# Driverless pallet stacker for short in-house runs

**Who and why**
- Small warehouses and production halls move pallets between floor stations and low racks all day. They want the runs done without a driver, in aisles laid out for pedestrian trucks.
- The product is an autonomous forklift truck: a compact pallet stacker that finds its own way.

**Volume**
- 300 trucks a year.

**Work**
- Carry and lift 1500 kg, load centre 600 mm from the fork heel.
- Raise that load to at least 1.7 m above the floor, within 20 s.
- Travel at 2 m/s.
- Run an 8-hour shift on a 24 V battery.
- Last 200,000 full-load lifts.

**Must fit**
- Pallets 800 x 1200 mm to EN 13698-1, entered from the 800 mm side: two openings 227 mm wide and 100 mm high, either side of a 145 mm middle block, with no boards across the floor of the openings.
- The site's charging dock, beside the truck on its right. Its two sprung contacts stand 425 and 515 mm above the floor. Charging is unattended.

**Limits**
- Width 950 mm, length 1900 mm.
- Height 2200 mm with forks down, 2650 mm with forks fully up.
- Turns on the spot within a radius of 1.4 m.
- Mass 800 kg with battery.

**Surroundings**
- Dry indoor halls, 5 to 40 °C, level concrete floors, door sills up to 8 mm.
- People on foot share the aisles.

**Safety**
- ISO 3691-4: the truck detects people in its path in both directions of travel and stops.
- Anyone standing beside it can stop it by hand, from either side.

---

## What 1500 kg at 600 mm asks

The load weighs 14.7 kN. Lengths run from the nose (y), heights from the floor. With the fork heel at y 560, the load centre lies at y 1160. Wheels near that point carry almost all of it, so the nose can stay short and light.

## Choosing the layout

| Choice | Taken | Alternative | Why it loses |
|---|---|---|---|
| Balance | legs under the forks | counterweight | The load's moment is at least 1500 x 0.6 = 900 kg m. All 800 kg at the end of a 750 mm body gives 600 |
| Mast | two stages | one stage | Top roller 510 + lift 1610 + radius 36 = 2156 mm. A laser above it breaks 2200 |
| Front support | offset drive wheel and caster | one central wheel | At the laden centre of mass, 725 mm behind the drive axis, the support is 141 mm wide each side, against 195 |
| Lift | two side cylinders | one central | It needs a 43 mm rod where the chains and height wire run |

## Lifting over a low mast

The inner mast rises 922 mm. Chains double that, so the fork tops go from 90 to 1934 mm. The closed mast ends below 1470, and the navigation laser looks over it from a post.

- **Force:** 2 x (14.7 + 1.07 kN of carriage) + 0.97 kN of inner mast = 32.5 kN, the moving masses being estimates. Two 35 mm plungers give 2 x 962 mm² x 23 MPa = 44 kN at relief.
- **Speed:** 5.8 l/min over 1924 mm² is 50 mm/s at the rods and 100 mm/s at the forks.
- **Buckling:** a buckled rod drops the load, and cylinder makers ask for about 3 times the rated 16.3 kN. At full lift the centres of the ball seats stand 2204 mm apart: 1166 of barrel and 1038 of rod (73,700 mm⁴). Such a stepped strut buckles where k₁ cot(1166 k₁) + k₂ cot(1038 k₂) = 0, with k² = F / EI. A 50 x 4 barrel would give 42.9 kN, only 2.6 times. The barrels are therefore 55 x 6 (281,000 mm⁴): the two terms, 0.00051 each, cancel at 49 kN. That is 3.0 times the rated force, and 2.2 times the 22.1 kN at relief. The seats let each cylinder follow the mast as it bends.
- **Chains:** each carries 7.9 kN and breaks at 44.5.
- **Rollers:** 14.7 kN x 711 / 390 / 2 = 13.4 kN each, about 14 with the carriage's weight. Contact pressure is 0.418 x √(14,000 x 210,000 / (26 x 36)) = 741 MPa. In flanges 17 mm thick S355 has a yield strength of 345 MPa. Under a roller it first yields near 620 and shakes down up to 4 x 345/√3 = 797, so the tracks should bed in once. That leaves 7 % in pressure, or 15 % in load, for uneven sharing between the rollers, which has still to be worked out; if it takes more, the tracks need a harder steel.

## Forks that wrap over the legs

A pallet opening is 100 mm high. I stack leg (30 to 80), 5 mm of air and a 5 mm tine, which ends at 90. The forks measure 570 over both and leave 15 mm beside the outer blocks.

Two heel bars per fork, 20 x 63 at the heel, carry the bending: 14,715 x 600 / 4 / 13,230 = 167 MPa. They are 450 HB plate. The tine is slot welded to strips along their neutral axis, which keeps seams off the highly stressed edges.

Each leg is 100 x 50 and is cut in one piece with its mast foot, so no weld crosses its root. With 7.85 kN at the rollers, the root sees 7850 x 715 / 41,667 = 135 MPa. Each leg ends in a rocking bogie with two 80 mm rollers. ±5.5° covers a 10 mm sill.

## Keeping grip on one wheel

- **Traction, needed:** 2230 kg at a rolling resistance of 0.02 takes 0.44 kN, and 0.5 m/s² adds 1.12 kN.
- **Traction, available:** a 10 N m motor through 20:1 at 90 % gives 180 N m, or 1.57 kN at the 230 mm wheel, up to 1.4 m/s. At constant power about 1.1 kN remains at 2 m/s, which needs 3320 rpm of its 3400.
- **Steering, needed:** about 0.7 x 3.1 kN x 27 mm = 59 N m at standstill.
- **Steering, available:** 1.27 N m x 250 at 75 % is 240 N m. The wheel stands on its steering axis, so drive force does not steer it. Turning about the point between the bogies takes 79° one way or 101° the other; the range is ±105°.
- **Bearings:** a four-point slewing bearing takes the wheel's load and tilting moment, and tapered rollers carry the axle.

A rigid caster on a sill could lift the drive wheel off the floor. The caster therefore hangs on a 280 N/mm spring, preloaded by 12 mm to 3.4 kN. That is above its estimated laden share of 2.9 kN, so it stands firm on a level floor and yields up to 10 mm on a sill.

## Seeing, stopping and charging

Two safety scanners in the front corners look out below the covers and along the flanks. Stop buttons sit on both shoulders. A beam at each fork tip stops the truck when it drives forks first.

The bumper hides a triangle from the scanners, 115 mm deep at the middle of the nose, and a leg there would go unseen as the truck starts. A pressure-sensitive edge 40 mm deep therefore lies across the bumper, below the scanners' view. After every halt the truck creeps its first 150 mm nose first at 0.05 m/s. With 0.3 s allowed before the brake acts, and 0.7 m/s² from then on, it stops in 15 + 2 = 17 mm. The edge gives way by 20 mm after it has switched.

The charging contacts sit at 425 and 515 mm on the right flank and stay dead until the truck is docked. Battery current runs in 70 mm² cable through the main fuse and contactor to the branch fuses, and in 35 and 10 mm² on to the three motor controllers. Most signal leads cross in one loom. The fork sensors' cable runs over a pulley beside the chain sheaves, kept taut by a spring. One hose leads to a tee on the bulkhead, and steel pipes go on to the cylinders.

## Made 300 times a year

Stamping dies do not pay at this volume. Moulds for small covers do.

| Pieces | Material | Process | What it asks of the shape |
|---|---|---|---|
| Legs, bulkhead, battery deck, yoke | S355 | laser or plasma, welded | flat plates; only the bulkhead has folded flanges |
| Drive deck | S355 | laser, seats milled | loose plate, screwed in |
| Mast channels | S355 | sawn section | constant profile |
| Heel bars | wear steel 450 HB | laser, preheated welds | inside radius 20 at the heel |
| Post, sheet brackets, skirt | S235 | laser, fold; post welded | one thickness a piece |
| Stubs, cylinder feet and collars | S355 | turned | round |
| Ring gear; pinions | C45; 42CrMo4 | turned, hobbed | open tooth ends |
| Piston rods | hardened, chromed shaft | sawn, tapped | plain bar |
| Glands; pistons, pads | cast iron; bronze | turned | round |
| Hoods, centre panel, head shell | ABS | thermoformed | draft, routed edges |
| Console, neck, stop boxes | ABS | injection moulded | 1° draft |
| Pulley, spring seat | acetal | turned | round |

Bought in: motors, gearbox, slewing bearing, wheels, mast rollers, chains, power pack, battery, controllers and sensors.

## Assembly and service

1. Weld and coat the chassis, then screw in the machined drive deck.
2. Pin the bogies. Wind up the caster spring with its two stop screws.
3. Hang the drive unit under the deck, then fit motors and panels.
4. Stand the cylinders on their seats, then fit the pipes and power pack.
5. Lower in the inner mast with its carriage. Set top rollers and thrust pads to 0.25 mm of play, then hang the chains.
6. Fit battery, scanners, post, head and covers.

The centre panel unsnaps to reach the battery plug. The battery slides out forward once its leads are unplugged and the hoods, the frame behind them, its stop and its two clamps are removed.

## Check against the brief

| Target | Verdict |
|---|---|
| 1500 kg at 600 mm | to be tested with a proof load; the heel bars see 3 x 167 = 501 MPa at threefold load and yield at about 1100, the leg's corner an estimated 260 of 335, the cylinders have 3.0 times their load in hand against buckling, and the roller tracks stay open until their uneven load is worked out |
| 1.7 m within 20 s | met: 1934 mm; 1.7 m after 16 s |
| 2 m/s | met with a new tyre, by 2 %; missed once the wheel has worn below about 225 mm, where it must be changed |
| 8 h | to be tested: 4.94 kWh / 0.6 kW mean = 8.2 h, with almost no reserve unless it docks in between. Aged to 80 % of its capacity, the battery lasts 6.6 h: missed then, unless charging stops are planned into the shift or a larger battery is fitted |
| 200,000 lifts | to be tested; little is in hand at the chain hanger's seam, at an estimated 107 MPa of 115 allowed for 250,000, and in the corner at the leg's root, at an estimated 260 MPa |
| Pallet, dock | met: forks 90 mm high and 570 over both, in openings 100 high and 599 over both; contacts at 425 and 515 mm |
| Width, length | met: 863 over the charging contacts, 1755 with the bumper's edge |
| Height | met: 1999 down, 2385 up |
| Turning radius | met: 1260 mm |
| 800 kg | not yet shown: 640 kg by comparison with similar trucks, about 730 kg by adding up the pieces, many at estimated weights; to be weighed, and lightened if it comes out above 800 |
| 5 to 40 °C | not shown: how warm motors, pump and controllers get under the hoods in a 40 °C hall has to be worked out |
| 8 mm sills | missed from a standstill when laden: lifting two load rollers over a square 8 mm edge takes 2 x 3.9 kN x 0.75 = 5.9 kN, against about 1.6 kN of grip. Rolling over with some speed is to be tested. Question to the buyer: may 240 mm wedges be laid against the sills? They cut it to 4 x 3.9 x 8/240 = 0.5 kN. Starting with the caster on one, at about 4.6 kN, is to be tested: it takes 0.44 + 4.6 x 8/240 = 0.6 kN, and the drive wheel then grips with only about 0.7 |
| People detected, nose first | to be tested: by the edge in the triangle that the bumper shades, where stopping takes 17 of its 20 mm; elsewhere by the scanners |
| People detected, forks first | missed: no scanner sees the path behind the forks. Limited to marked stations, at 0.3 m/s with the horn on. A safety scanner must cover the path behind the fork tips; where it can see past a loaded pallet has to be worked out |
| Stop from either side | met: a button on each shoulder, 1268 mm above the floor |

Weak spots:
- The laden drive wheel carries only about 3.1 kN, and an estimated 1.4 kN with the caster on a 10 mm sill. At a friction of 0.5, braking on a level floor is 0.7 m/s², or 2.9 m from full speed. At that speed the scanner fields are set to 3.7 m: these 2.9, another 0.6 for the 0.3 s before the brake acts, and 0.2 in hand.
- In the small triangle before the bumper a leg is felt, not seen: the edge touches it before the truck stops. The creeping start costs 3 s each time.
- The raised mast blocks part of the laser's rear view. Whether the truck still finds its place with the forks up must be settled before release.

The scanner for the path behind the forks is not yet in the model that follows. It and the buyer's answer on the wedges must come before release.

design.py (build123d, millimetres) builds the pieces and their assembly, and ends with product, the parts list, where each made piece names the folder of its shop programs. Its other words: bodies: what moves as one, the first standing still; joins: how the copies of a body hold; joints: a tree, each at 0 in the pose drawn; stops: copies that meet at the end of a range; couples: gears, screws, belts and cables; rolls: how it runs on the floor; springs: their two ends; cables: drawn only; order: each copy with the way it comes from, and how far; show: about six seconds of the product at work; along: threaded on before the wire is fixed; carries: the load of its use; yearly: how many are made in a year; spec: the ratings, loads, sizes and flows of such a product; drives: what moves each axis; tools: tool points with their payload. Part 1 of 5:

FILE: design.py
"""Compact autonomous pallet stacker: offset drive wheel, two-stage mast, wrap-over forks, navigation post.

x runs to the right, y from the nose to the fork tips, z up from the floor.
"""

import math

from build123d import *


# Fasteners
PITCH = {3: 0.5, 4: 0.7, 5: 0.8, 6: 1, 8: 1.25, 10: 1.5, 12: 1.75}
CLEAR = {3: 3.4, 4: 4.5, 5: 5.5, 6: 6.6, 8: 9, 10: 11, 12: 13.5}
FINE = {12: 1.5, 18: 1, 20: 1.5}  # threads of cable glands and sensors
CLINCH_HOLE_D = 8.7
PANEL_HOLE = {16: 16.2, 18: 18.5, 22: 22.3}  # IEC 60947-5-1 and -5-2
LEAD_IN, PRESS, RUNNING = 1, 0.02, 0.06
EDGE_BREAK = 0.25  # on the cut edges that a hand meets
WASHER_T, WASHER_D, GASKET_T = 1.6, 18, 1
ROD_THREAD, PIN_THREAD, AXLE_THREAD, ENCODER_THREAD, ECCENTRIC_THREAD, STOP_POST_THREAD = 23, 16, 19, 10, 20, 29  # depths of the blind threads
SPRING_PIN_D, SPRING_PIN_L = 5, 50

# Skirt, bumper and scanner corners
HALF_WIDTH, CORNER_R, BODY_LOW, SEAM_Z, SEAM_GAP = 425, 30, 45, 335, 2
SHEET, SHEET_R = 3, 4
SKIRT_REAR, SKIRT_KNEE = 400, 225
POCKET_X, POCKET_Y, POCKET_Z = 241, 165, 240
SLOT_LOW, SLOT_HIGH = 70, 100
SLIT_Z, SKIRT_SLIT_END, SIDE_SLIT_END = (82, 94), 370, 343  # the scanners look along the flanks through it
BUMPER_T, BUMPER_LOW = 8, 40
BUMPER_HOLES = [(x, 88) for x in (-180, 0, 180)]
SAFETY_EDGE, SAFETY_EDGE_Z = (450, 36, 40), 60  # it ends below the scanners' view, and its corners stay within the turning circle
SAFETY_EDGE_HOLES = [(x, SAFETY_EDGE_Z) for x in (-150, 0, 150)]
SAFETY_EDGE_LEAD, SAFETY_EDGE_WAY = (-60, SAFETY_EDGE_Z), (-60, 70)  # where its lead passes the nose plate and the drive deck
SKIRT_FRONT_HOLES = [(hand * x, z) for x, z in ((172, 141), (222, 127), (222, 215)) for hand in (-1, 1)]
SKIRT_SIDE_HOLES = [(200, 63), (300, 270)]
CORNER_FRONT_HOLES = [(255, z) for z in (130, 208)]
CORNER_SIDE_HOLES = [(151, z) for _, z in CORNER_FRONT_HOLES]

# Hood and centre panel
COVER_T = 4
HOOD_FRONT, HOOD_REAR, HOOD_TOP, HOOD_X, HOOD_INNER_X = 3, 354, 1228, 424, 100
HOOD_LOW = SEAM_Z + 3
BROW_Z, BROW_R, CROWN_R, SHOULDER_R, HOOD_DRAFT = 810, 480, 70, 45, 3
HOOD_LAP, HOOD_OPENING_TOP = 38, 1185
HOOD_SIDE_HOLES = [(325, z) for z in (400, 750, 1080)]
HOOD_FRONT_HOLES = [(150, 420), (204, 750)]
PANEL_LOW, PANEL_TOP, PANEL_HALF, PANEL_TAPER = 224, 1208, 142, 0.162
PANEL_RISE, PANEL_DRAFT, PANEL_RIM, PANEL_CORNER_R, PANEL_EDGE_R, PANEL_FOOT_R = 8, 5, 6, 32, 12, 12
PANEL_STUDS = [(-105, 375), (105, 375), (-165, 778), (165, 778)]
BOSS_D, BOSS_H, GROMMET_HOLE_D, STUD_NECK_D = 28, PANEL_RISE + 2, 12, 7.2
GRIP_HALF, GRIP_H, GRIP_WINDOW_H = 45, 22, 50  # finger room at the foot of the centre panel
ROUTER_R = 7

# Console
CONSOLE_HALF, CONSOLE_TILT, CONSOLE_WALL, CONSOLE_EDGE_R = 186, 23, 3, 10
CONSOLE_Y, CONSOLE_LOW, CONSOLE_TOP, CONSOLE_REAR = 12, 972, 1226, 240
CONSOLE_CHIN, CONSOLE_HEEL_Z, CONSOLE_PLAY, MOULD_DRAFT, SHUT_OFF = 30, 1120, 0.1, 1, 5
RECESS_W, RECESS_H, RECESS_V, RECESS_DEPTH = 324, 232, 138, 12
SCREEN_V, BEZEL, SCREEN_CUTOUT, DISPLAY = 159, (266, 178, 8), (238, 152), (222, 136)
SCREEN_HOLES = [(u, SCREEN_V + v) for u in (-126, 126) for v in (-60, 60)]
BUTTON_V = 45
SELECTORS, PUSH_BUTTONS = [(u, BUTTON_V) for u in (-138, -100)], [(u, BUTTON_V) for u in (-58, -27, 4, 35)]
KEY_SWITCH, SERVICE_SOCKET = [(100, BUTTON_V)], [(138, BUTTON_V)]
CONSOLE_HOLES = [(185, 1150), (220, 1150)]
CONSOLE_ARM_Y, CONSOLE_ARM_Z, CONSOLE_WEB_HALF = 172, (1128, 1165, 1208), 130
CONSOLE_BRACKET_HOLES = [(x, z) for x in (-160, 160) for z in (1142, 1194)]

# Post and head
POST_HALF, POST_SIDE_T = 102, 4
SHELF_Z, SHELF_T, SHELF_HALF, SHELF_Y, POST_FOOT_T = 1232, 12, 138, 222, 8
POST_LOW, POST_TOP, POST_CAP_T = SHELF_Z + SHELF_T + POST_FOOT_T, 1760, 8
POST_Y, POST_FOOT_Y, POST_DEPTH = 160, 240, 40
POST_FRONT = [(POST_Y, POST_TOP), (POST_Y, 1335), (POST_FOOT_Y, 1300), (POST_FOOT_Y, POST_LOW)]
POST_BACK = [(POST_FOOT_Y + POST_DEPTH, POST_LOW), (POST_FOOT_Y + POST_DEPTH, 1326), (POST_Y + POST_DEPTH, 1361), (POST_Y + POST_DEPTH, POST_TOP)]
POST_HOLES = [(x, y) for x in (-121, 121) for y in (242, 310)]
FOOT_WAY, CAP_WAY, CABLE_WAY = (0, POST_FOOT_Y + POST_DEPTH / 2), (0, POST_Y + POST_DEPTH / 2), (70, 18)
CAP_HOLES = [(x, CAP_WAY[1]) for x in (-70, 70)]
NECK_H, NECK_WEB, NECK_FLARE = 28, 2, 20
NECK_ROOT_R, POST_CAP_INSET = 1.2, 1  # the cap stands back from the post's faces, clear of the radius inside the neck
HEAD_LOW = POST_TOP + POST_CAP_T + NECK_WEB
HEAD_HALF, HEAD_Y, HEAD_CHIN, HEAD_RIM, HEAD_EDGE_R, HEAD_T = 219, (12, 216), 1784, 1838, 10, 3
HEAD_SEAT_HALF, HEAD_SEAT_Y, LID_GAP = 125, 145, 1
CARRIER_HALF, CARRIER_Y, CARRIER_T, SPACER_D = 100, (28, 152, 204), 6, 16
LID_HOLES = [(x, 140) for x in (-85, 85)]
LASER_Y, PILLAR_D, PILLAR_H, LEVEL_D, LEVEL_T, RING_LIGHT_H = 90, 14, 24, 120, 6, 16
PEDESTAL_BORE, PEDESTAL_H = 80, 24
ANTENNAS = [(-158, 66), (158, 66)]
LAMP_Y, LAMP_Z = sum(HEAD_Y) / 2, 1813

# Mast
MAST_FRONT, MAST_TRACK, OUTER_WALL, INNER_WALL = 360, 73, 17, 14
OUTER_X, OUTER_CHANNEL, OUTER_TOP = 375, (MAST_TRACK + 2 * OUTER_WALL, 49, OUTER_WALL), 1360
INNER_X, INNER_CHANNEL, INNER_LOW = 321, (MAST_TRACK + 2 * INNER_WALL, 46, INNER_WALL), 85
MAST_Y = MAST_FRONT + OUTER_CHANNEL[0] / 2
STROKE = 922
YOKE_Z, YOKE_T = 1412, 35
YOKE_REAR, YOKE_GAP, YOKE_WINDOW = 50, 1.5, (246, 36)  # the channels stand through the yoke, and the carriage's upper rollers run up into it
YOKE_OUTLINE = [(150, -56, 200), (300, -88, 150), (404, -88, 45), (404, -20, 40), (338, YOKE_REAR, 25)]
YOKE_BELLY = [(200, YOKE_REAR, 100), (70, 90, 150)]  # the rear edge bows out behind the sheave hanger
INNER_TOP = YOKE_Z + YOKE_T + 8
TIE_H, TIE_T = 50, 20
STOP_Z, STOP_BOX, STOP_BOX_X, STOP_LUG, STOP_OFFSET = 1268, (65, 40, 48), 400, 32, 18
STOP_RIB_Y, STOP_RIB_H, STOP_BACK_T, STOP_WAY_X, STOP_WAY_Z = 8, 26, 4, 386, STOP_Z - 14
STOP_ROOT_R = CONSOLE_WALL / 2  # where lug and ribs meet the box
STOP_HOLES = [(311, STOP_Z), (326, STOP_Z)]
STOP_COLLAR_D, STOP_COLLAR_H, STOP_COLLAR_T = 35, 9, 1
SIDE_SENSOR_Z, SIDE_SENSOR_HOLES = 1318, [(0, -20), (0, 20)]

# Forks
FORK_X, FORK_W, FORK_L, FORK_LOW, FORK_TOP, HEEL_Y = 195, 180, 1150, 22, 90, 560  # for EN 13698 pallets
TINE_T, TINE_R, TOE_L, TOE_HALF, TOE_LOW, TOE_INSET, TOE_R = 5, 10, 120, 52, 45, 4, 20
TIP_SENSOR_Z, TOE_RUNNER, TOE_KNEE, TINE_TAPER = 65, 200, 90, 340
TOE_H, RUNNER_X = FORK_TOP - TINE_T - TOE_LOW, FORK_W / 2 - TINE_T - TINE_R - TOE_INSET
CONDUIT, CONDUIT_WALL, CONDUIT_Y = 12, 1.5, (1030, 1400)
CONDUIT_X = FORK_X - FORK_W / 2 + TINE_T + CONDUIT / 2
PAYLOAD, LOAD_CENTRE = 1500, 600

# Chassis
BULKHEAD_T, BULKHEAD_R, BULKHEAD_FLANGE_Y, BULKHEAD_FLANGE_Z, BULKHEAD_HALF = 5, 10, 308, (345, 1140), 403
WALL_Y = MAST_FRONT - BULKHEAD_T
DECK_T, NOSE_T, SIDE_T, RIB_T, RIB_X, COVER_LAP = 15, 10, 8, 10, 75, 27
DECK_LOW, FRAME_X = SEAM_Z - DECK_T, HALF_WIDTH - SHEET
GUARD_BACK = [(375, POCKET_Y), (300, 60), (POCKET_X, 35)]
LEG_W, LEG_LOW, LEG_TOP, LEG_END = 100, 30, 80, 1090
LEG_H, LEG_ROOT_Y, LEG_ROOT_R, LEG_HEAD_W, MAST_FOOT_Y = LEG_TOP - LEG_LOW, 460, 20, 104, 470
BEAM_HALF, BEAM_W, BEAM_LOW, BEAM_TOP = 100, LEG_ROOT_Y - MAST_FRONT, 40, 70
BEAM_Y, BEAM_H = MAST_FRONT + BEAM_W / 2, BEAM_TOP - BEAM_LOW
SPINE_T, SPINE_DEPTH, SPINE_LOW, ANCHOR_Z, LUG_T, LUG_HALF = 10, 40, 405, 1080, 20, 64
STAY_Z, STAY_T, STAY_W, STAY_PLAY = 1236, 5, 68, (1.5, 7)  # the barrel floats in its stay, across and along the truck
TWIN_WAYS, FORK_WAY, WIRE_WAY = [(-386, 1160), (386, 1160)], (-100, 1195), (-70, 470)
RAIL_Z, RAIL, RAIL_SPACER, RAIL_X, TIE_SLOT, TIE_PITCH = 1008, (810, 20), 130, (-395, 56, 395), (8, 4), 80
ACCESS_D, HOOD_HOLE_D, EAR_T = 20, 7.5, 5
FRAME_T, FRAME_R, FRAME_TOP, FRAME_FOOT, FRAME_BAR = 4, 5, 802, 50, 55
FRAME_HOLES, TOOLING_HOLES = [(-45, 40), (45, 40)], [(-395, 335), (50, 335), (0, 90), (-300, 40)]
DRIVE_BAY = (SIDE_T - FRAME_X, RIB_X - RIB_T / 2, SHEET + NOSE_T, WALL_Y)  # the drive deck is machined loose, and screwed onto six pads between these walls
DECK_GAP, DECK_PAD, DECK_PAD_T, DECK_HOLE_D, DECK_WASHER_T = 2, 40, 20, 12, 2

# Load rollers
BOGIE_Y, BOGIE_HALF, BOGIE_H, BOGIE_T, BOGIE_X, AXLE_RECESS = 1195, 52, 46, 12, 37, 3
ROLLER_D, ROLLER_W, ROLLER_BEARING_X, AXLE_COLLAR_D, AXLE_SEAT_D = 80, 70, 21, 25, 20.1
BEARING_BORE, BEARING_D, BEARING_W, BEARING_SPLIT = 20, 47, 14, 28.6  # 6204
CHEEK_T, CHEEK_FRONT, CHEEK_NOSE, BOGIE_SHIM_T = 12, 1012, 30, 2  # the shims are chosen to leave 0.5 of end play between the welded cheeks
CHEEK_X, AXLE_HALF = (LEG_HEAD_W + CHEEK_T) / 2, BOGIE_X + AXLE_RECESS
PIVOT_D, PIVOT_BUSH_D, BOGIE_ROCK = 20, 23, 5.5
JOURNAL_D, HOUSING_D = BEARING_BORE + PRESS / 2, BEARING_D - PRESS  # k5 and N7

# Caster
CASTER_AT, CASTER_D, CASTER_W, TRAIL = (215, 200), 130, 55, 35
CASTER_TOP, CASTER_GAP, CASTER_BEARING_X = 175, 68, 12
CASTER_HOLES = [(x, y) for x in (-52.5, 52.5) for y in (-40, 40)]  # ISO 22883 plate, 105 x 80
CASTER_PLATE, SHIM_T = (138, 110, 10), 2  # the shim is chosen to level the caster with the drive wheel
SLEEVE_FLANGE_D, SLEEVE_BORE, GUARD_D, GUARD_T, CASTER_LEG_T = 27, 12.2, 104, 2, 6

# Caster suspension: preloaded to 3.4 kN, a fifth over its laden share, so that it stands firm on a level floor and yields on a sill
CASTER_CARRIER, CASTER_TRAVEL, CASTER_STOPS = (230, 110, 15), 10, [(-88, 0), (88, 0)]
CASTER_CARRIER_LOW = CASTER_TOP + SHIM_T
RAM_LOW = CASTER_CARRIER_LOW + CASTER_CARRIER[2]
RAM_D, RAM_L, RAM_SPIGOT, RAM_BUSH_D, RAM_BUSH_L, RAM_BUSH_Z = 35, 113, (30, 9), 39, 20, (1, 78)
RAM_GUIDE_D, RAM_GUIDE_SPIGOT, RAM_GUIDE_LOW = 60, (50, 8), RAM_LOW + CASTER_TRAVEL
RAM_GUIDE_L = DECK_LOW - RAM_GUIDE_LOW
STOP_POST_D, STOP_POST_L, STOP_POST_SPIGOT, STOP_WASHER_T = 20, DECK_LOW - CASTER_CARRIER_LOW, (16, 8), 4  # the stop screws engage 26, and wind the 12 of preload on and off
CASTER_SPRING = {"wire": 16, "outer": 100, "active_coils": 4, "free_length": 140, "fitted_length": DECK_LOW - RAM_LOW}  # 280 N/mm, ground to its load at the fitted length

# Drive wheel
DRIVE_AT, WHEEL_D, WHEEL_W = (-195, 190), 230, 75
RIM_BORE, RIM_WEB, HUB_PILOT_D, WHEEL_ACCESS_D = 156, (-10, 5), 45, 30
HELICAL, BEVEL, COUNTERSHAFT_X = 4, 5, 75
CASE_TOP, SLEW_LOW, SLEW_H, SLEW_BORE, SLEW_RACE, SLEW_D, SLEW_RECESS, SLEW_SINK = 272, 294, 26, 100, 150, 240, 2, 9
MOTOR_PILOT_D, MOTOR_D, MOTOR_H, MOTOR_FLANGE_T, SHIELD_H, BRAKE_H = 110, 156, 205, 12, 25, 45

# Steering
MODULE, BACKLASH, RING_TEETH, PINION_TEETH, PLANETARY, STEER_RANGE = 2.5, 0.15, 110, 22, 50, 105
GEAR_W, GEAR_CENTRES = SLEW_LOW - CASE_TOP, MODULE * (RING_TEETH + PINION_TEETH) / 2
PINION_HUB_D, PINION_HUB_H, PINION_BORE, KEY_W, KEYWAY_TO = 42, 16, 20, 6, 12.8  # DIN 6885
PINION_LOW, PINION_W, KEY_X, KEY_Z, KEY_L = CASE_TOP - 1, GEAR_W + 2, 9.5, 5, 32
SET_SCREW_Z = PINION_W + PINION_HUB_H / 2
PINION_SHOULDER_D, PINION_WASHER, PINION_NIP = 25, (28, 4), 0.5  # the shaft ends short of the pinion's face, so that the end screw draws the hub onto the shoulder
ENCODER_ANGLE, ENCODER_SHAFT_D, ENCODER_H, ENCODER_PIN_D, ENCODER_PIN_L = 144, 10, 67, 4, 40
REDUCER_PILOT_D, REDUCER_H, SERVO_H = 65, 115, 125

# Lift cylinders, of the plunger kind with the seal on the rod
CYLINDERS = [(-211, 405), (211, 405)]
BORE, BARREL_D, ROD_D, COLLAR_D, RELIEF_BAR = 43, 55, 35, 63, 230  # the barrel's wall of 6 keeps the raised cylinder from buckling up to three times its load
BARREL_LOW, BARREL_TOP, FOOT_PILOT, PORT_Z, PORT_D, PORT_DEPTH, OILWAY_D = 265, 1260, 8, 230, 14, 12, 8  # port: ISO 9974, M14 x 1.5
SEAT_BALL, SEAT_CONE, SEAT_CENTRE, SEAT_H = (17, 30, 22), (19, 30, 7.5), 25, 10  # DIN 6319: each cylinder stands between two ball seats, and follows the mast as it bends
SEAT_PIN_D, SEAT_PIN_L, SEAT_HOLE_D, KEEPER_L, BUFFER_T = 16, 35, 18, 50, 6  # the foot's pin and the rod's shoulder screw have room to lean 3 degrees
FOOT_LOW, ROD_TOP = LEG_TOP + SEAT_H, YOKE_Z - SEAT_H
FOOT_H, PORT_FACE, PORT_SPOT_D = BARREL_LOW - FOOT_LOW, 23.5, 25
PISTON_LOW, PISTON_H, PISTON_D, ROD_SOCKET = BARREL_LOW + FOOT_PILOT, 30, BORE - 0.6, 6  # a guide and stop; the oil passes round it
ROD_LOW = PISTON_LOW + PISTON_H - ROD_SOCKET
STOP_TUBE_D, STOP_TUBE_WALL, STOP_TUBE_L = 40, 2, 55  # it keeps piston and guide ring two bores apart at full stroke
GLAND_LOW = PISTON_LOW + PISTON_H + STOP_TUBE_L + STROKE
GLAND_THREAD, FINE_PITCH, GLAND_L, GLAND_CAP, COLLAR_LAP = 48, 1.5, 25, 22, 10
GUIDE_GROOVE, SEAL_GROOVE, WIPER_GROOVE = (38, 8, 17.7), (43, 29, 35), (41, 40, 45)  # diameter, from, to
GLAND_BORE = ROD_D + 0.4  # the rod runs in the guide ring, clear of the iron
WIPER_MOUTH_D, WIPER_H = 39, 8.5  # the housing is open to the air side, and the lip stands proud of the gland
COLLAR_SHOULDER, COLLAR_RELIEF, GLAND_RELIEF = 24, (48.6, 25, 30), (45, GLAND_L - 4, GLAND_L)
O_RING_CORD, O_RING_BORE, O_RING_SEAT = 2.5, 49, 4.5
COLLAR_H = GLAND_LOW + GLAND_L - BARREL_TOP + COLLAR_LAP
CAP_BORE_D, CAP_BORE_H, BLEED_Z = 20, 14, 17
SPANNER_D, SPANNER_HOLES = 4, [(-24.5, 0), (24.5, 0)]

# Oil lines: steel pipes behind the bulkhead, all in front of the carriage's path, and one hose in the drive housing
TEE_AT, TEE_RISE, TEE_ARM, TEE_STEM, TEE_HOLE_D, FITTING_L = (0, 380), 25, 32, 35, 17.8, 28
FACE_THREAD, FACE_PITCH, FACE_BORE = 17.46, 25.4 / 16, 6.5  # O-ring face seal ends, ISO 8434-3 for pipe 10: 11/16-16 UN
FACE_RING, FACE_GROOVE, FACE_GROOVE_DEPTH = (9.25, 1.78), (8, 12.8), 1.4
BRAZE_FLANGE, BRAZE_BODY, BRAZE_FLOOR, BRAZE_GAP = (15.7, 4.5), (13.3, 9.5), 1, 0.15  # the sleeve on each pipe end, which the nut draws onto the O-ring
PIPE_D, PIPE_WALL, PIPE_R, PIPE_NUT_L, PIPE_NUT_THREAD = 10, 1.5, 25, 17, 9  # EN 10305-4
PIPE_START, PIPE_END = (TEE_ARM + BRAZE_FLOOR, MAST_FRONT + TEE_RISE, TEE_AT[1]), (CYLINDERS[1][0] - PORT_FACE - FITTING_L - BRAZE_FLOOR, CYLINDERS[1][1], PORT_Z)
PIPE_RUN, PIPE_STEP = PIPE_END[0] - PIPE_START[0], math.dist(PIPE_START[1:], PIPE_END[1:])
HOSE_D, HOSE_R, HOSE_X, HOSE_Y, HOSE_END_D, HOSE_END_L = 13, 100, 60, 295, 19, 60  # DN6, EN 857 2SC, 400 bar

# Mast rollers, sheaves and carriage
FOOT_ROLLER_Z, ROLLER_SPREAD = 120, 390  # on the carriage, and on the mast at full lift: 14 kN a roller at the rated load, 740 MPa on the track
CARRIAGE_ROLLER_Z = (FOOT_ROLLER_Z, FOOT_ROLLER_Z + ROLLER_SPREAD)
GUIDE_D, COUNTER_D, GUIDE_BORE, GUIDE_RACE, GUIDE_W = 72, 62, 30, 44, 29  # NUTR 3072 and NUTR 30
STUB_HOLE_D, STUB_SPIGOT, STUB_COLLAR = 25, 5, (50, 5)  # in the inner channels the seats are blind, so that no seam lies on the pads' track
COUNTER_ROLLER = (MAST_Y - (GUIDE_D - COUNTER_D) / 2, 402)  # it meets the front flange only, and keeps the empty mast from rocking toward the nose
PAD_D, PAD_L, PAD_PROUD, GUIDE_PLAY = 22, 14, 2.75, 0.25  # each pad goes in flush, and its screw jacks it out to the welded mast
STUB_L, STUB_SEAT_DEPTH = STUB_COLLAR[1] + GUIDE_W, STUB_SPIGOT + 0.5
TOP_ROLLER = (MAST_Y + INNER_CHANNEL[0] / 2 + GUIDE_PLAY + GUIDE_D / 2, FOOT_ROLLER_Z + STROKE + ROLLER_SPREAD)  # behind the inner mast
ECCENTRIC_AT, ECCENTRIC_SPIGOT, ECCENTRIC_FLATS, ECCENTRIC_WASHER_T = [(0, -2.5)], (30, 18), 46, 6  # a quarter turn either way moves a top roller 2.5, to suit the welded mast
TOP_BRACKET_X, TOP_BRACKET_LOW, TOP_BRACKET_RIM = OUTER_X - OUTER_CHANNEL[1], 1100, 33
WELD_BEVEL, BEVEL_END_R = 7, 1.5  # on both sides of the bracket's seam, which lies flush with the tip of the flange
BEVEL_Y = MAST_FRONT + OUTER_CHANNEL[0] - BEVEL_END_R
LOWER_TIE_T, LOWER_TIE_H, LOWER_TIE_HOLES = 8, 42, [(296, 10), (296, 25)]
SHEAVE_Y, SHEAVE_Z, SHEAVE_PITCH_D, SHEAVE_D, SHEAVE_W, SHEAVE_FLANGE = 413, 1358, 72, 80, 29, 4
CHAIN_X, CHAIN_D, SHEAVE_PIN_D, SHEAVE_BUSH_D = 25, 12, 25, 28
HANGER_W, HANGER_END = 74, 42  # across the eye, and under the pin's axis
SHEAVE_BUSH_L = 25
PULLEY_X, PULLEY_W, PULLEY_BORE, FORK_CABLE_D = -49, 18, 25.2, 4.5
CABLE_SPRING = {"wire": 2, "outer": 24, "active_coils": 10, "free_length": 85, "fitted_length": 70}  # 23 N on the fork cable, and 40 of travel for the chains' stretch
CABLE_COLLAR_D, CABLE_COLLAR_H, CABLE_EYE_D, CABLE_EYE_BORE, SPRING_SEAT_T, SPRING_PILOT = 26, 12, 10, 5.5, 3, (19.5, 6)
SHEAVE_GROOVE = (SHEAVE_PITCH_D - CHAIN_D, SHEAVE_FLANGE, SHEAVE_W - SHEAVE_FLANGE)
PULLEY_GROOVE = (SHEAVE_PITCH_D - FORK_CABLE_D, 5, PULLEY_W - 5)
ANCHOR_HEAD, ANCHOR_W, END_WASHER_T = 50, 20, 3
CHAIN_PITCH, CHAIN_PIN_D, LEAF_PAIR = 12.7, 5.1, 4.2  # ISO 4347 LH0844
ANCHOR_PIN_Z = ANCHOR_HEAD - 6.5
SHEAVE_PIN_X = (PULLEY_X - PULLEY_W / 2 - 0.5, CHAIN_X + SHEAVE_W / 2 + 0.5)
BAR_T, BAR_X, BAR_TAPER_Y, BAR_END, BAR_END_Z, HEEL_R, HEEL_RELIEF_Z, APRON_T = 20, 65, 920, 1000, 50, 20, 190, 4
STRIP_T, STRIP_H, STRIP_Y, STRIP_Z = FORK_W / 2 - TINE_T - BAR_X - BAR_T / 2, 16, (575, 955), (FORK_LOW + FORK_TOP - TINE_T) / 2  # along the heel bars' neutral axis
TINE_SLOT, TINE_SLOTS = (90, 10), [(sum(STRIP_Y) / 2 - HEEL_Y + k * 135, STRIP_Z) for k in (-1, 0, 1)]
ROLLER_EAR = 32
CARRIAGE_Y, CARRIAGE_LOW, CARRIAGE_TOP, CARRIAGE_NOSE, CROSS_H = 475, 132, YOKE_Z - STROKE - 4, MAST_Y - ROLLER_EAR, 120
BRACKET_LOW, BRACKET_REAR = FOOT_ROLLER_Z - ROLLER_EAR, 455
CROSS_Z, CROSS_HALF = (CARRIAGE_LOW, CARRIAGE_TOP - CROSS_H), FORK_X + BAR_X - BAR_T / 2
CARRIAGE_LUG_Z, CARRIAGE_LUG_Y, CARRIAGE_LUG_HALF = 215, 426, 68
WIRE_AT, WIRE_ENCODER_H, LOAD_SENSOR_Z = (0, 440), 70, 110
HEIGHT_SWITCH_AT, HEIGHT_SWITCH_GAP, HEIGHT_SWITCH_L = (-FORK_X - BAR_X, BRACKET_LOW + 300), 4, 50  # it sees the left heel bar up to 300 of lift

# Battery, charging contacts and power pack
BATTERY, BATTERY_X, BATTERY_RIM, BATTERY_PLAY = (300, 205, 500), 225, 22, 2
BATTERY_TOP = SEAM_Z + BATTERY[2]
CLAMP_X, CLAMP_W, CLAMP_H, CLAMP_REACH, CLAMP_LIP, CLAMP_HOLE_Z = (140, 255), 40, 34, 27, 18, 20
STOP_BAR, STOP_FRONT_BAR, BATTERY_STOP_HOLES, BATTERY_EYE_H = 12, 28, [(-90, -16), (90, -16)], 40
PLUG_AT, PLUG_HOLES, PLUG_T, PLUG_W, SOCKET_L, PLUG_L, PLUG_NOSE = (-95, 320), [(22, -22), (22, 22)], 40, 90, 100, 70, (40, 76, 30)  # EN 1175, 320 A
CHARGE_GLANDS, BATTERY_DATA_AT, BATTERY_GRIP_AT = [(90, 90), (90, 180)], (-40, 460), (-40, 170)
CHARGE_AT, CHARGE_BLOCK, CHARGE_R, CHARGE_X, CHARGE_POST_T = (170, 470), (96, 156, 28), 8, 402, 6
CONTACT, CONTACT_R, CONTACT_SINK, CONTACTS = (64, 48, 8), 6, 3, [(0, -45), (0, 45)]
CONTACT_POCKET, CONTACT_WAY_D, CHARGE_POST_BACK = (CONTACT[0] + 0.6, CONTACT[1] + 0.6), 40, 78
CONTACT_STACK, CABLE_LUG_L, CABLE_LUG_D = (2, 4, 3, 6.8), 40, 12  # spring washer, thin nut, lug, nut
CHARGE_HOLES, CHARGE_SCREW_SEAT = [(-30, 0), (30, 0)], 12
PACK_AT, PACK_HOLES = (-20, 850), [(-42, 0), (42, 0)]
PACK_AXIS, PUMP_STUDS = (0, -70), [(-85, 60), (-85, 110)]

# Scanners and electrics
SCANNER_AT, SCANNER_BACK, SCANNER_BRACKET_W, SCANNER_BRACKET_LOW = (368, 57), 50, 84, 108
SCANNER_BRACKET_NOSE, SCANNER_PLUG_Z, SCANNER_WAY = 12, 170, (392, 75)
SCANNER_HOLES, SCANNER_DECK_HOLES = [(-28, 128), (28, 128)], [(-25, 25), (25, 25)]
PANEL_T, STANDOFF_H = 6, 8
POWER_PANEL, CONTROL_PANEL = (-385, -115, 565, 1110), (70, 386, 895, 1120)
POWER_PANEL_HOLES, CONTROL_PANEL_HOLES = [(-250, 580), (-206, 880), (-203, 1095)], [(245, 915), (245, 985)]
MODULES = {  # centre on the panel, then width, height, depth
    "traction": ((-298, 780), (150, 150, 55)),
    "steering": ((-298, 925), (150, 100, 45)),
    "converter": ((-298, 1045), (150, 90, 40)),
    "pump": ((-165, 640), (90, 130, 55)),
    "branch fuses": ((-165, 785), (90, 110, 30)),
    "main contactor": ((-160, 915), (60, 90, 60)),
    "fuse": ((-160, 1040), (44, 110, 30)),
    "pump contactor": ((-255, 640), (60, 90, 60)),
    "precharge": ((-335, 640), (76, 90, 35)),
    "computer": ((175, 1060), (190, 110, 55)),
    "safety": ((333, 1060), (100, 110, 80)),
    "network": ((330, 947), (100, 90, 40)),
}
POWER_UNITS, CONTROL_UNITS = list(MODULES)[:9], list(MODULES)[9:]
STUDS = {"traction": [(-56, -40), (-28, -40), (0, -40), (28, -25), (56, 40), (56, 5), (28, 5)], "steering": [(56, 20), (56, -20)], "pump": [(28, 35), (-28, 35), (28, -5), (0, -5)],
         "branch fuses": [(5, 22), (-28, -22), (0, -22), (28, -22)], "main contactor": [(0, 15), (0, -15)], "fuse": [(0, 25), (0, -15)], "pump contactor": [(0, 15), (0, -15)]}
SOCKETS = {"traction": [(u, 45) for u in (-56, -36, -16, 4, 24)] + [(-66, 5)], "steering": [(u, 0) for u in (-46, -26, 4)], "converter": [(u, 0) for u in range(-60, 61, 20)],
           "pump": [(-34, 5), (28, -35)], "main contactor": [(24, 10)], "fuse": [(-15, 5), (-15, -28)], "computer": [(u, 0) for u in (-70, -40, 40, 70, 10)],
           "safety": [(u, 0) for u in range(-45, 46, 9)] + [(u, 24) for u in (-45, -36, -27)] + [(u, -24) for u in (-40, -22, -4, 14)] + [(20, 24)], "network": [(u, 0) for u in range(-42, 43, 12)],
           "pump contactor": [(-24, 10)], "precharge": [(u, 0) for u in (-29, -10, 5, 29)]}
MODULE_EAR, TERMINAL_H, MOTOR_STUDS = 14, 12, [(u, -93) for u in (-25, 0, 25)]
DEVICE_L, DEVICE_THREAD, SCREEN_DEPTH, LASER_SEAT = 32, 14, 40, 4
BOARD_AT, BOARD, BOARD_HOLE_D = (150, 940), (130, 80, 1.6), 3.2
BOARD_PLUGS = {"supply": (-46, 29), "bus in": (-27, 29), "bus out": (-11, 29), "height": (5, 29), "forks": (23, 29), "buttons": (43, 29),
               "battery": (-16, -29), "horn": (6, -29), "left lamp": (24, -29), "right lamp": (42, -29)}
BOARD_HOLES = [(x, y) for x in (-60, 60) for y in (-35, 35)]
HORN_HOLE, HORN_DROP, HORN_H = (-140, 540), 55, 30
CENTRE = ((0, 0),)


def sin(angle):
    return math.sin(math.radians(angle))


def cos(angle):
    return math.cos(math.radians(angle))


def tan(angle):
    return math.tan(math.radians(angle))


def circle_of(radius, count, start=0, centre=(0, 0)):
    return [(centre[0] + radius * cos(start + k * 360 / count), centre[1] + radius * sin(start + k * 360 / count)) for k in range(count)]


def shifted(points, by):
    return [(u + by[0], v + by[1]) for u, v in points]


def both_sides(points):
    """The points of the right half, then their mirror images on the way back."""
    return [*points, *[(-p[0], *p[1:]) for p in reversed(points)]]


def side(x=0):
    """Sketch plane with y and z as its axes; it faces +x."""
    return Plane.YZ.offset(x)


def front(y=0):
    """Sketch plane with x and z as its axes; it faces the nose."""
    return Plane.XZ.offset(-y)


def level(z=0):
    return Plane.XY.offset(z)


def outline(plane, corners):
    """A polygon; a third number rounds that corner."""
    with BuildSketch(plane) as sketch:
        with BuildLine():
            Polyline([c[:2] for c in corners], close=True)
        make_face()
        for u, v, radius in (c for c in corners if len(c) == 3):
            fillet(sketch.vertices().sort_by_distance((u, v, 0))[0], radius)
    return sketch.sketch


def discs(plane, d, points=CENTRE):
    with BuildSketch(plane) as sketch:
        with Locations(*points):
            Circle(d / 2)
    return sketch.sketch


def pads(plane, w, h, radius=0, points=CENTRE):
    with BuildSketch(plane) as sketch:
        with Locations(*points):
            RectangleRounded(w, h, radius) if radius else Rectangle(w, h)
    return sketch.sketch


def span(plane, u0, u1, v0, v1, radius=0):
    return pads(plane, abs(u1 - u0), abs(v1 - v0), radius, [((u0 + u1) / 2, (v0 + v1) / 2)])


def hexagon(plane, across_flats):
    return outline(plane, circle_of(across_flats / 2 / cos(30), 6))


def bent(plane, path, thickness, radius):
    """Section of a bent sheet: one face follows the path, the metal lies to its left."""
    points = [Vector(*p) for p in path]
    ways = [(b - a).normalized() for a, b in zip(points, points[1:])]
    near, far = [], []
    for point, a, b in zip(points, [ways[0], *ways], [*ways, ways[-1]]):
        across = point + Vector(-a.Y - b.Y, a.X + b.X) * (thickness / (1 + a.dot(b)))
        turn = a.cross(b).Z
        radii = ((), ()) if abs(turn) < 1e-6 else ((radius + thickness,), (radius,))[:: 1 if turn > 0 else -1]
        near.append((point.X, point.Y, *radii[0]))
        far.append((across.X, across.Y, *radii[1]))
    return outline(plane, near + far[::-1])


def half_section(corners):
    """Section of a turned piece from (diameter, z); a third number chamfers that corner."""
    points, out = [Vector(c[0] / 2, c[1]) for c in corners], []
    for k, (corner, point) in enumerate(zip(corners, points)):
        neighbours = (points[k - 1], points[(k + 1) % len(points)])
        out += [point + (n - point).normalized() * corner[2] for n in neighbours] if len(corner) == 3 else [point]
    return outline(Plane.XZ, [(p.X, p.Y) for p in out])


def gear_outline(plane, teeth):
    """Involute teeth of 20 degrees, one of them on +x."""
    pitch_r = MODULE * teeth / 2
    base_r, root_r, tip_r = pitch_r * cos(20), pitch_r - 1.25 * MODULE, pitch_r + MODULE

    def flank(radius, middle, hand):
        pressure = math.acos(min(base_r / radius, 1))
        half = (math.pi * MODULE / 2 - BACKLASH) / (2 * pitch_r) + tan(20) - math.radians(20) - math.tan(pressure) + pressure
        return circle_of(radius, 1, middle + hand * math.degrees(half))[0]

    radii, edges = (max(base_r, root_r), pitch_r, tip_r), []
    for middle in (k * 360 / teeth for k in range(teeth)):
        for hand in (-1, 1):
            edges.append(Edge.make_three_point_arc(*(flank(r, middle, hand) for r in radii)))
            if base_r > root_r:
                edges.append(Edge.make_line(flank(root_r, middle, hand), flank(base_r, middle, hand)))
        edges.append(Edge.make_line(flank(tip_r, middle, -1), flank(tip_r, middle, 1)))
        edges.append(Edge.make_line(flank(root_r, middle, 1), flank(root_r, middle + 360 / teeth, -1)))
    with BuildSketch(plane) as sketch:
        make_face(edges)
    return sketch.sketch


def drill(plane, d, depth, points=CENTRE):
    """Holes from the plane into the work behind it; a negative depth goes the other way."""
    extrude(discs(plane, d, points), -depth, mode=Mode.SUBTRACT)


def seats(plane, points=CENTRE, flip=False):
    """Places on a plane for screws and fittings, heads on the side that it faces."""
    return [plane.location * Pos(u, v) * Rot(180 * flip, 0, 0) for u, v in points]


def blind_hole(places, d, depth):
    """Holes that end in the drill's point."""
    section = half_section([(0, 0), (d, 0), (d, -depth), (0, -depth - 0.3 * d)])
    for place in places:
        revolve(section.moved(place), Axis.Z.located(place), mode=Mode.SUBTRACT)


def blind_thread(places, d, depth):
    """Tapped holes with their core holes three pitches deeper."""
    core, bottom = d - PITCH[d], depth + 3 * PITCH[d]
    blind_hole(places, core, bottom)
    for place in places:
        drill(Plane(place), d, depth)


def countersink(places, d, depth):
    """Holes for ISO 10642 screws."""
    with Locations(*places):
        CounterSinkHole(CLEAR[d] / 2, 1.12 * d, depth, 90)


def sharp_edges(part, inside=False):
    """The edges at which two faces meet in a ridge, or inside, in a notch."""
    faces = [(face, set(face.edges())) for face in part.faces()]

    def sharp(edge):
        normals = [face.normal_at(edge @ 0.5) for face, rim in faces if edge in rim]
        step = normals[0] - normals[-1]
        return step.length > 0.5 and part.is_inside(edge @ 0.5 + step * 0.05) == inside

    return part.edges().filter_by(sharp)


def break_edges(piece, size):
    """Chamfers a piece's cut edges, but for its round holes; with no size it stays the blank as cut."""
    if size:
        chamfer([edge for edge in sharp_edges(piece.part) if not edge.is_closed], size)


def groove(root_d, start, end, open_d):
    """Section of a groove, from its root to the diameter at which it opens."""
    return span(Plane.XZ, root_d / 2, open_d / 2, start, end)


def ring_section(bore, d, low, high, edge=LEAD_IN):
    """A chamfered ring, or without a bore a chamfered pin."""
    inside = (edge,) if bore else ()
    return [(bore, low, *inside), (d, low, edge), (d, high, edge), (bore, high, *inside)]


def pinion_section(bore, stock=0):
    tip, top = MODULE * (PINION_TEETH + 2) + stock, PINION_W + PINION_HUB_H
    return [(bore, 0, 0.5), (tip, 0), (tip, PINION_W), (PINION_HUB_D, PINION_W), (PINION_HUB_D, top, LEAD_IN), (bore, top, 0.5)]


# Hole patterns
PILLARS, LASER_HOLES = circle_of(48, 3, 30, (0, LASER_Y)), circle_of(48, 3, 90)
WHEEL_HOLES = circle_of(40, 5)
SLEW_INNER_HOLES, SLEW_OUTER_HOLES = circle_of(65, 8, 22.5), circle_of(108, 8, 22.5)
MOTOR_HOLES, SHIELD_HOLES, BRAKE_HOLES, SPEED_ENCODER_HOLES = circle_of(89, 4, 45), circle_of(71, 4), circle_of(54, 3, 90), circle_of(35, 2)
REDUCER_AT, ENCODER_AT = (circle_of(GEAR_CENTRES, 1, angle, DRIVE_AT)[0] for angle in (0, ENCODER_ANGLE))
REDUCER_HOLES, SERVO_HOLES, ENCODER_HOLES = circle_of(52, 4, 45), circle_of(35, 4, 45), circle_of(41, 3, 144)
FIXED_ANCHORS, CARRIAGE_ANCHORS = (both_sides([(CHAIN_X, SHEAVE_Y + hand * SHEAVE_PITCH_D / 2)]) for hand in (-1, 1))
SCANNERS = [Pos(hand * SCANNER_AT[0], SCANNER_AT[1]) * Rot(0, 0, hand * 45) for hand in (-1, 1)]
SCANNER_HANGERS = [tuple((place * Pos(u, v)).position)[:2] for place in SCANNERS for u, v in SCANNER_DECK_HOLES]
WIRE_ENCODER_HOLES = [(-42, -22), (42, -22)]
DECK_HOLES = [*[(DRIVE_BAY[0] + DECK_PAD / 2, y) for y in (170, 305)], *[(DRIVE_BAY[1] - DECK_PAD / 2, y) for y in (90, 305)],
              (DRIVE_AT[0], DRIVE_BAY[2] + DECK_PAD / 2), (DRIVE_AT[0], DRIVE_BAY[3] - DECK_PAD / 2)]
CLAMP_HOLES = [(x, BATTERY_TOP + CLAMP_HOLE_Z) for x in CLAMP_X]
SINGLE_WAYS, LUG_WAY, CABLE_EYE = [FORK_WAY, WIRE_WAY], [(PULLEY_X, CARRIAGE_ANCHORS[0][1])], [(PULLEY_X, FIXED_ANCHORS[0][1])]
RAIL_HOLES = [(x, RAIL_Z) for x in RAIL_X]
BULKHEAD_NUTS = POWER_PANEL_HOLES + CONTROL_PANEL_HOLES + CONSOLE_BRACKET_HOLES + CLAMP_HOLES + RAIL_HOLES + [HORN_HOLE]
AXLES = both_sides([(BOGIE_HALF, 0)])
STUB_SEATS = shifted([(MAST_Y, FOOT_ROLLER_Z), COUNTER_ROLLER], (-MAST_Y, -INNER_LOW))
TOE_PATH = both_sides([(RUNNER_X, -TOE_RUNNER), (RUNNER_X, -TOE_KNEE), (TOE_HALF - TOE_INSET, -TOE_INSET)])

# Sections of the turned pieces: (diameter, z, chamfer), out along the lower face and back down the bore
FOOT_SECTION = [(0, -SEAT_PIN_L), (SEAT_PIN_D, -SEAT_PIN_L, LEAD_IN), (SEAT_PIN_D, 0), (BARREL_D, 0, LEAD_IN), (BARREL_D, FOOT_H, 2), (BORE - 0.3, FOOT_H),
                (BORE - 0.3, FOOT_H + FOOT_PILOT, LEAD_IN), (0, FOOT_H + FOOT_PILOT)]
COLLAR_SECTION = [(BARREL_D + 0.2, 0, 0.5), (COLLAR_D, 0, 0.5), (COLLAR_D, COLLAR_H, 0.5), (O_RING_BORE, COLLAR_H, 0.5),
                  (O_RING_BORE, COLLAR_H - O_RING_SEAT), (GLAND_THREAD, COLLAR_H - O_RING_SEAT - 0.5), (GLAND_THREAD, COLLAR_RELIEF[1]),
                  (GLAND_THREAD - FINE_PITCH, COLLAR_RELIEF[1]), (GLAND_THREAD - FINE_PITCH, COLLAR_SHOULDER), (BORE + 1, COLLAR_SHOULDER), (BORE + 1, COLLAR_LAP), (BARREL_D + 0.2, COLLAR_LAP)]
GLAND_SECTION = [(GLAND_BORE, 0, 0.5), (GLAND_THREAD, 0, 1.2), (GLAND_THREAD, GLAND_L), (COLLAR_D, GLAND_L, 0.5), (COLLAR_D, GLAND_L + GLAND_CAP, LEAD_IN),
                 (WIPER_MOUTH_D, GLAND_L + GLAND_CAP, 0.5), (WIPER_MOUTH_D, WIPER_GROOVE[1]), (GLAND_BORE, WIPER_GROOVE[1])]
PISTON_SECTION = [(CAP_BORE_D, 0, 0.5), (PISTON_D, 0, LEAD_IN), (PISTON_D, PISTON_H, 0.5), (ROD_D + 0.1, PISTON_H, 0.5), (ROD_D + 0.1, PISTON_H - ROD_SOCKET),
                  (CLEAR[12], PISTON_H - ROD_SOCKET), (CLEAR[12], CAP_BORE_H), (CAP_BORE_D, CAP_BORE_H)]
ROD_SECTION = [(0, 0), (ROD_D, 0), (ROD_D, ROD_TOP - ROD_LOW - 2), (ROD_D - 1, ROD_TOP - ROD_LOW), (0, ROD_TOP - ROD_LOW)]  # the seals go on over a fitting cone
STUB_SECTION = [(10, -STUB_SPIGOT), (STUB_HOLE_D - 0.2, -STUB_SPIGOT, LEAD_IN), (STUB_HOLE_D - 0.2, 0), (STUB_COLLAR[0], 0, 2), (*STUB_COLLAR, 0.5),  # the collar is bevelled for its seam
                (GUIDE_BORE + PRESS, STUB_COLLAR[1]), (GUIDE_BORE + PRESS, STUB_L, LEAD_IN), (PAD_D, STUB_L, 0.5), (PAD_D, STUB_L - PAD_L), (10, STUB_L - PAD_L)]
PAD_SECTION = ring_section(0, PAD_D + PRESS, -PAD_L, 0)
ECCENTRIC_SECTION = [(0, 0), (STUB_COLLAR[0], 0, 0.5), (*STUB_COLLAR, 0.5), (GUIDE_BORE + PRESS, STUB_COLLAR[1]), (GUIDE_BORE + PRESS, STUB_L, LEAD_IN), (0, STUB_L)]
SPRING_SEAT_SECTION = [(CABLE_EYE_BORE, -SPRING_SEAT_T - SPRING_PILOT[1]), (SPRING_PILOT[0], -SPRING_SEAT_T - SPRING_PILOT[1], LEAD_IN), (SPRING_PILOT[0], -SPRING_SEAT_T), (CABLE_COLLAR_D, -SPRING_SEAT_T, 0.3),
                       (CABLE_COLLAR_D, 0, 0.3), (CABLE_EYE_D + 0.1, 0), (CABLE_EYE_D + 0.1, LUG_T + 1, 0.5), (CABLE_EYE_BORE, LUG_T + 1)]
RAM_SECTION = [(0, -RAM_SPIGOT[1]), (RAM_SPIGOT[0] - 0.2, -RAM_SPIGOT[1], LEAD_IN), (RAM_SPIGOT[0] - 0.2, 0), (RAM_D - RUNNING, 0), (RAM_D - RUNNING, RAM_L, LEAD_IN), (0, RAM_L)]
STOP_POST_SECTION = [(0, 0), (STOP_POST_D, 0, LEAD_IN), (STOP_POST_D, STOP_POST_L, 0.3), (STOP_POST_SPIGOT[0] - 0.2, STOP_POST_L),
                     (STOP_POST_SPIGOT[0] - 0.2, STOP_POST_L + STOP_POST_SPIGOT[1], LEAD_IN), (0, STOP_POST_L + STOP_POST_SPIGOT[1])]
RAM_GUIDE_SECTION = [(RAM_BUSH_D, 0, LEAD_IN), (RAM_GUIDE_D, 0, LEAD_IN), (RAM_GUIDE_D, RAM_GUIDE_L, 0.5), (RAM_GUIDE_SPIGOT[0] - 0.2, RAM_GUIDE_L),
                     (RAM_GUIDE_SPIGOT[0] - 0.2, RAM_GUIDE_L + RAM_GUIDE_SPIGOT[1], LEAD_IN), (RAM_BUSH_D, RAM_GUIDE_L + RAM_GUIDE_SPIGOT[1], LEAD_IN)]
SHEAVE_PIN_SECTION = ring_section(0, SHEAVE_PIN_D - RUNNING, *SHEAVE_PIN_X)
BOGIE_PIN_SECTION = ring_section(0, PIVOT_D - RUNNING, -LEG_HEAD_W / 2 - CHEEK_T, LEG_HEAD_W / 2 + CHEEK_T)
AXLE_END = [(AXLE_COLLAR_D, ROLLER_BEARING_X), (JOURNAL_D, ROLLER_BEARING_X), (JOURNAL_D, AXLE_HALF, 0.5), (0, AXLE_HALF)]
AXLE_SECTION = [(c[0], -c[1], *c[2:]) for c in reversed(AXLE_END)] + AXLE_END
SLEEVE_SECTION = [(SLEEVE_BORE, 0, 0.5), (JOURNAL_D, 0, LEAD_IN), (JOURNAL_D, CASTER_BEARING_X + BEARING_W), (SLEEVE_FLANGE_D, CASTER_BEARING_X + BEARING_W),
                  (SLEEVE_FLANGE_D, CASTER_GAP / 2 - GUARD_T, 0.5), (SLEEVE_BORE, CASTER_GAP / 2 - GUARD_T, 0.5)]


# ---------------------------------------------------------------- covers


def brow_y(z):
    """How far back the hood's face lies at a height."""
    return HOOD_FRONT + BROW_R - math.sqrt(BROW_R**2 - max(z - BROW_Z, 0) ** 2)


def panel_edge(z):
    """Half the width of the centre panel at a height."""
    return PANEL_HALF + PANEL_TAPER * (z - PANEL_LOW) + tan(PANEL_DRAFT) * (brow_y(z) - HOOD_FRONT)

def hood_flank(inset=0, hand=1):
    """The hood's drafted side, with y and z as its axes."""
    origin = (hand * (HOOD_X - HOOD_REAR * tan(HOOD_DRAFT)), 0, 0)
    return Plane(origin, (hand * sin(HOOD_DRAFT), cos(HOOD_DRAFT), 0), (cos(HOOD_DRAFT), -hand * sin(HOOD_DRAFT), 0)).offset(-hand * inset)


def brow_profile(plane, proud, low):
    """Side view of the nose: upright, then one arc backward."""
    centre_y, radius = HOOD_FRONT + BROW_R, BROW_R + proud
    with BuildSketch(plane) as sketch:
        with BuildLine():
            Polyline((centre_y, BROW_Z + radius), (centre_y, low), (centre_y - radius, low), (centre_y - radius, BROW_Z))
            CenterArc((centre_y, BROW_Z), radius, 90, 90)
        make_face()
    return sketch.sketch


def hood_body(inset=0, past=0):
    """The right half of the hood as a solid; with an inset, the room inside it."""
    with BuildPart() as body:
        extrude(brow_profile(side(HOOD_INNER_X - past), -inset, HOOD_LOW - past), HALF_WIDTH)
        split(bisect_by=Plane((0, HOOD_REAR, HOOD_TOP), z_dir=(0, -sin(HOOD_DRAFT), cos(HOOD_DRAFT))).offset(-inset), keep=Keep.BOTTOM)
        split(bisect_by=front(HOOD_REAR + past))
        fillet(body.edges().filter_by(Axis.X).sort_by(Axis.Z)[-2], CROWN_R - inset)
        split(bisect_by=hood_flank(inset), keep=Keep.BOTTOM)
        rim = body.faces().sort_by(Axis.X)[-1].edges()
        fillet([e for e in rim if e.center().Y < HOOD_REAR - 1 and e.center().Z > HOOD_LOW + 1], SHOULDER_R - inset)
    return body.part


def hood_opening():
    """What the centre panel and the console cover."""
    edge = [(panel_edge(z) - HOOD_LAP, z) for z in (PANEL_LOW, HOOD_OPENING_TOP)]
    return outline(front(), both_sides([edge[0], (edge[1][0] - 15, edge[1][1], 20)]))


def hood_shell():
    with BuildPart() as hood:
        add(hood_body())
        add(hood_body(COVER_T, 5), mode=Mode.SUBTRACT)
        extrude(hood_opening(), -CONSOLE_REAR, mode=Mode.SUBTRACT)
        drill(hood_flank(), HOOD_HOLE_D, COVER_T, HOOD_SIDE_HOLES)
        drill(front(HOOD_FRONT), HOOD_HOLE_D, COVER_T, HOOD_FRONT_HOLES)
    return hood.part


def charge_window():
    return pads(side(HALF_WIDTH), CHARGE_BLOCK[0] + 2 * SEAM_GAP, CHARGE_BLOCK[1] + 2 * SEAM_GAP, CHARGE_R + SEAM_GAP, [CHARGE_AT])


def make_right_hood():
    with BuildPart() as hood:
        add(hood_shell())
        extrude(charge_window(), -CORNER_R, mode=Mode.SUBTRACT)
    return hood.part


def make_left_hood():
    with BuildPart() as hood:
        mirror(hood_shell(), Plane.YZ)
    return hood.part


def panel_body(skin=0):
    """The nose with the centre panel's raised field on it; with a skin, as the sheet covers it."""
    top = PANEL_TOP - tan(PANEL_DRAFT) * (brow_y(PANEL_TOP) - HOOD_FRONT)

    def field(y):
        grow = skin / cos(PANEL_DRAFT) - COVER_T - PANEL_RIM + (y - HOOD_FRONT) * tan(PANEL_DRAFT)
        corners = [(PANEL_HALF + PANEL_TAPER * (z - PANEL_LOW) + grow * math.hypot(1, PANEL_TAPER), z, PANEL_CORNER_R + grow) for z in (PANEL_LOW - grow, top + grow)]
        return outline(front(y), both_sides(corners))

    with BuildPart() as body:
        loft([field(-20), field(300)], ruled=True)
        extrude(brow_profile(side(), PANEL_RISE + skin, 0), HALF_WIDTH, both=True, mode=Mode.INTERSECT)
        crest = [e for e in body.edges() if e.bounding_box().max.Y < 290]
        fillet(crest, PANEL_EDGE_R + skin)
        extrude(brow_profile(side(), skin, PANEL_LOW - 40), HALF_WIDTH - 60, both=True)
        fillet(body.edges(Select.NEW), PANEL_FOOT_R - skin)
    return body.part


def panel_trim():
    """The centre panel's outline, with the notches for the fingers and the console."""
    grip = [(GRIP_HALF, PANEL_LOW + GRIP_H, 10), (GRIP_HALF, PANEL_LOW, 5)]
    edge = [(panel_edge(z), z) for z in (900, 1040, 1140)]
    notch_x, notch_z = CONSOLE_HALF + SEAM_GAP, CONSOLE_LOW - 3 * SEAM_GAP
    return outline(front(-20), both_sides([*grip, (PANEL_HALF, PANEL_LOW, PANEL_CORNER_R), *edge, (panel_edge(PANEL_TOP), PANEL_TOP, PANEL_CORNER_R), (notch_x, PANEL_TOP), (notch_x, notch_z, CONSOLE_EDGE_R + 1)]))


def make_centre_panel():
    with BuildPart() as panel:
        add(panel_body(COVER_T))
        extrude(panel_trim(), -280, mode=Mode.INTERSECT)
        add(panel_body(), mode=Mode.SUBTRACT)
    return panel.part


def make_panel_boss():
    with BuildPart() as boss:
        extrude(discs(level(), BOSS_D), BOSS_H)
        drill(level(BOSS_H), 4, BOSS_H)
    return boss.part


def console_face(depth=0):
    """The console's sloping face, measured from its lower edge."""
    return Plane((0, CONSOLE_Y, CONSOLE_LOW), (1, 0, 0), (0, -cos(CONSOLE_TILT), sin(CONSOLE_TILT))).offset(-depth)


def on_console(y, z):
    """A point of the side view, up along the console's face and out of it."""
    return tuple(console_face().to_local_coords(Vector(0, y, z)))[1:]


def console_flank(hand=1, inset=0):
    """The console's drafted side at the height of its screws, with y and z as its axes."""
    half = CONSOLE_HALF - on_console(0, CONSOLE_HOLES[0][1])[1] * tan(MOULD_DRAFT)
    flare = hand * tan(MOULD_DRAFT) * cos(CONSOLE_TILT)
    return Plane((hand * half, 0, 0), (flare, 1, 0), (1, -flare, 0)).offset(-hand * inset)


def console_body(inset=0):
    """The console as a solid behind its face; with an inset, the room inside it."""
    height, depth = (CONSOLE_TOP - CONSOLE_LOW) / cos(CONSOLE_TILT), 170

    def section(w):
        out = w * tan(MOULD_DRAFT) - inset
        return span(level(-w), -CONSOLE_HALF - out, CONSOLE_HALF + out, -out, height + w * tan(CONSOLE_TILT) - inset / cos(CONSOLE_TILT))

    with BuildPart() as body:
        loft([section(inset), section(depth)], ruled=True)
        fillet([e for e in body.edges() if e.center().Z > 1 - depth], CONSOLE_EDGE_R - inset)
        mouth = pads(level(), RECESS_W + 10 + 2 * inset, RECESS_H + 10 + 2 * inset, 17 + inset, [(0, RECESS_V)])
        floor = pads(level(-RECESS_DEPTH - inset), RECESS_W + 2 * inset, RECESS_H + 2 * inset, 12 + inset, [(0, RECESS_V)])
        loft([mouth, floor], ruled=True, mode=Mode.SUBTRACT)
        fillet(body.edges().filter_by_position(Axis.Z, -RECESS_DEPTH - inset - 0.01, -RECESS_DEPTH - inset + 0.01), CONSOLE_WALL / 2 + inset)
        fillet(body.faces().sort_by(Axis.Z)[-1].inner_wires()[0].edges(), 1.5 * CONSOLE_WALL - inset)
    return body.part


def console_parting():
    """Side view of all that lies in front of the console's rim: the rim dips into the hood, then rides on its crown."""
    sill, crown = (on_console(brow_y(z) - SEAM_GAP, z) for z in (HOOD_OPENING_TOP - SEAM_GAP, CONSOLE_TOP - CONSOLE_EDGE_R))
    heel = on_console(CONSOLE_REAR, CONSOLE_HEEL_Z)
    step = (sill[0] - (sill[1] - heel[1]) * tan(SHUT_OFF), heel[1])
    rim = [(-40, -CONSOLE_CHIN), (2 * CONSOLE_EDGE_R, -CONSOLE_CHIN), (*heel, 8), (*step, 8), (sill[0], sill[1] + 1), (crown[0], crown[1] + 1), (crown[0] + 60, crown[1] - 24)]
    return outline(side(), [*rim, (rim[-1][0], 40), (rim[0][0], 40)])
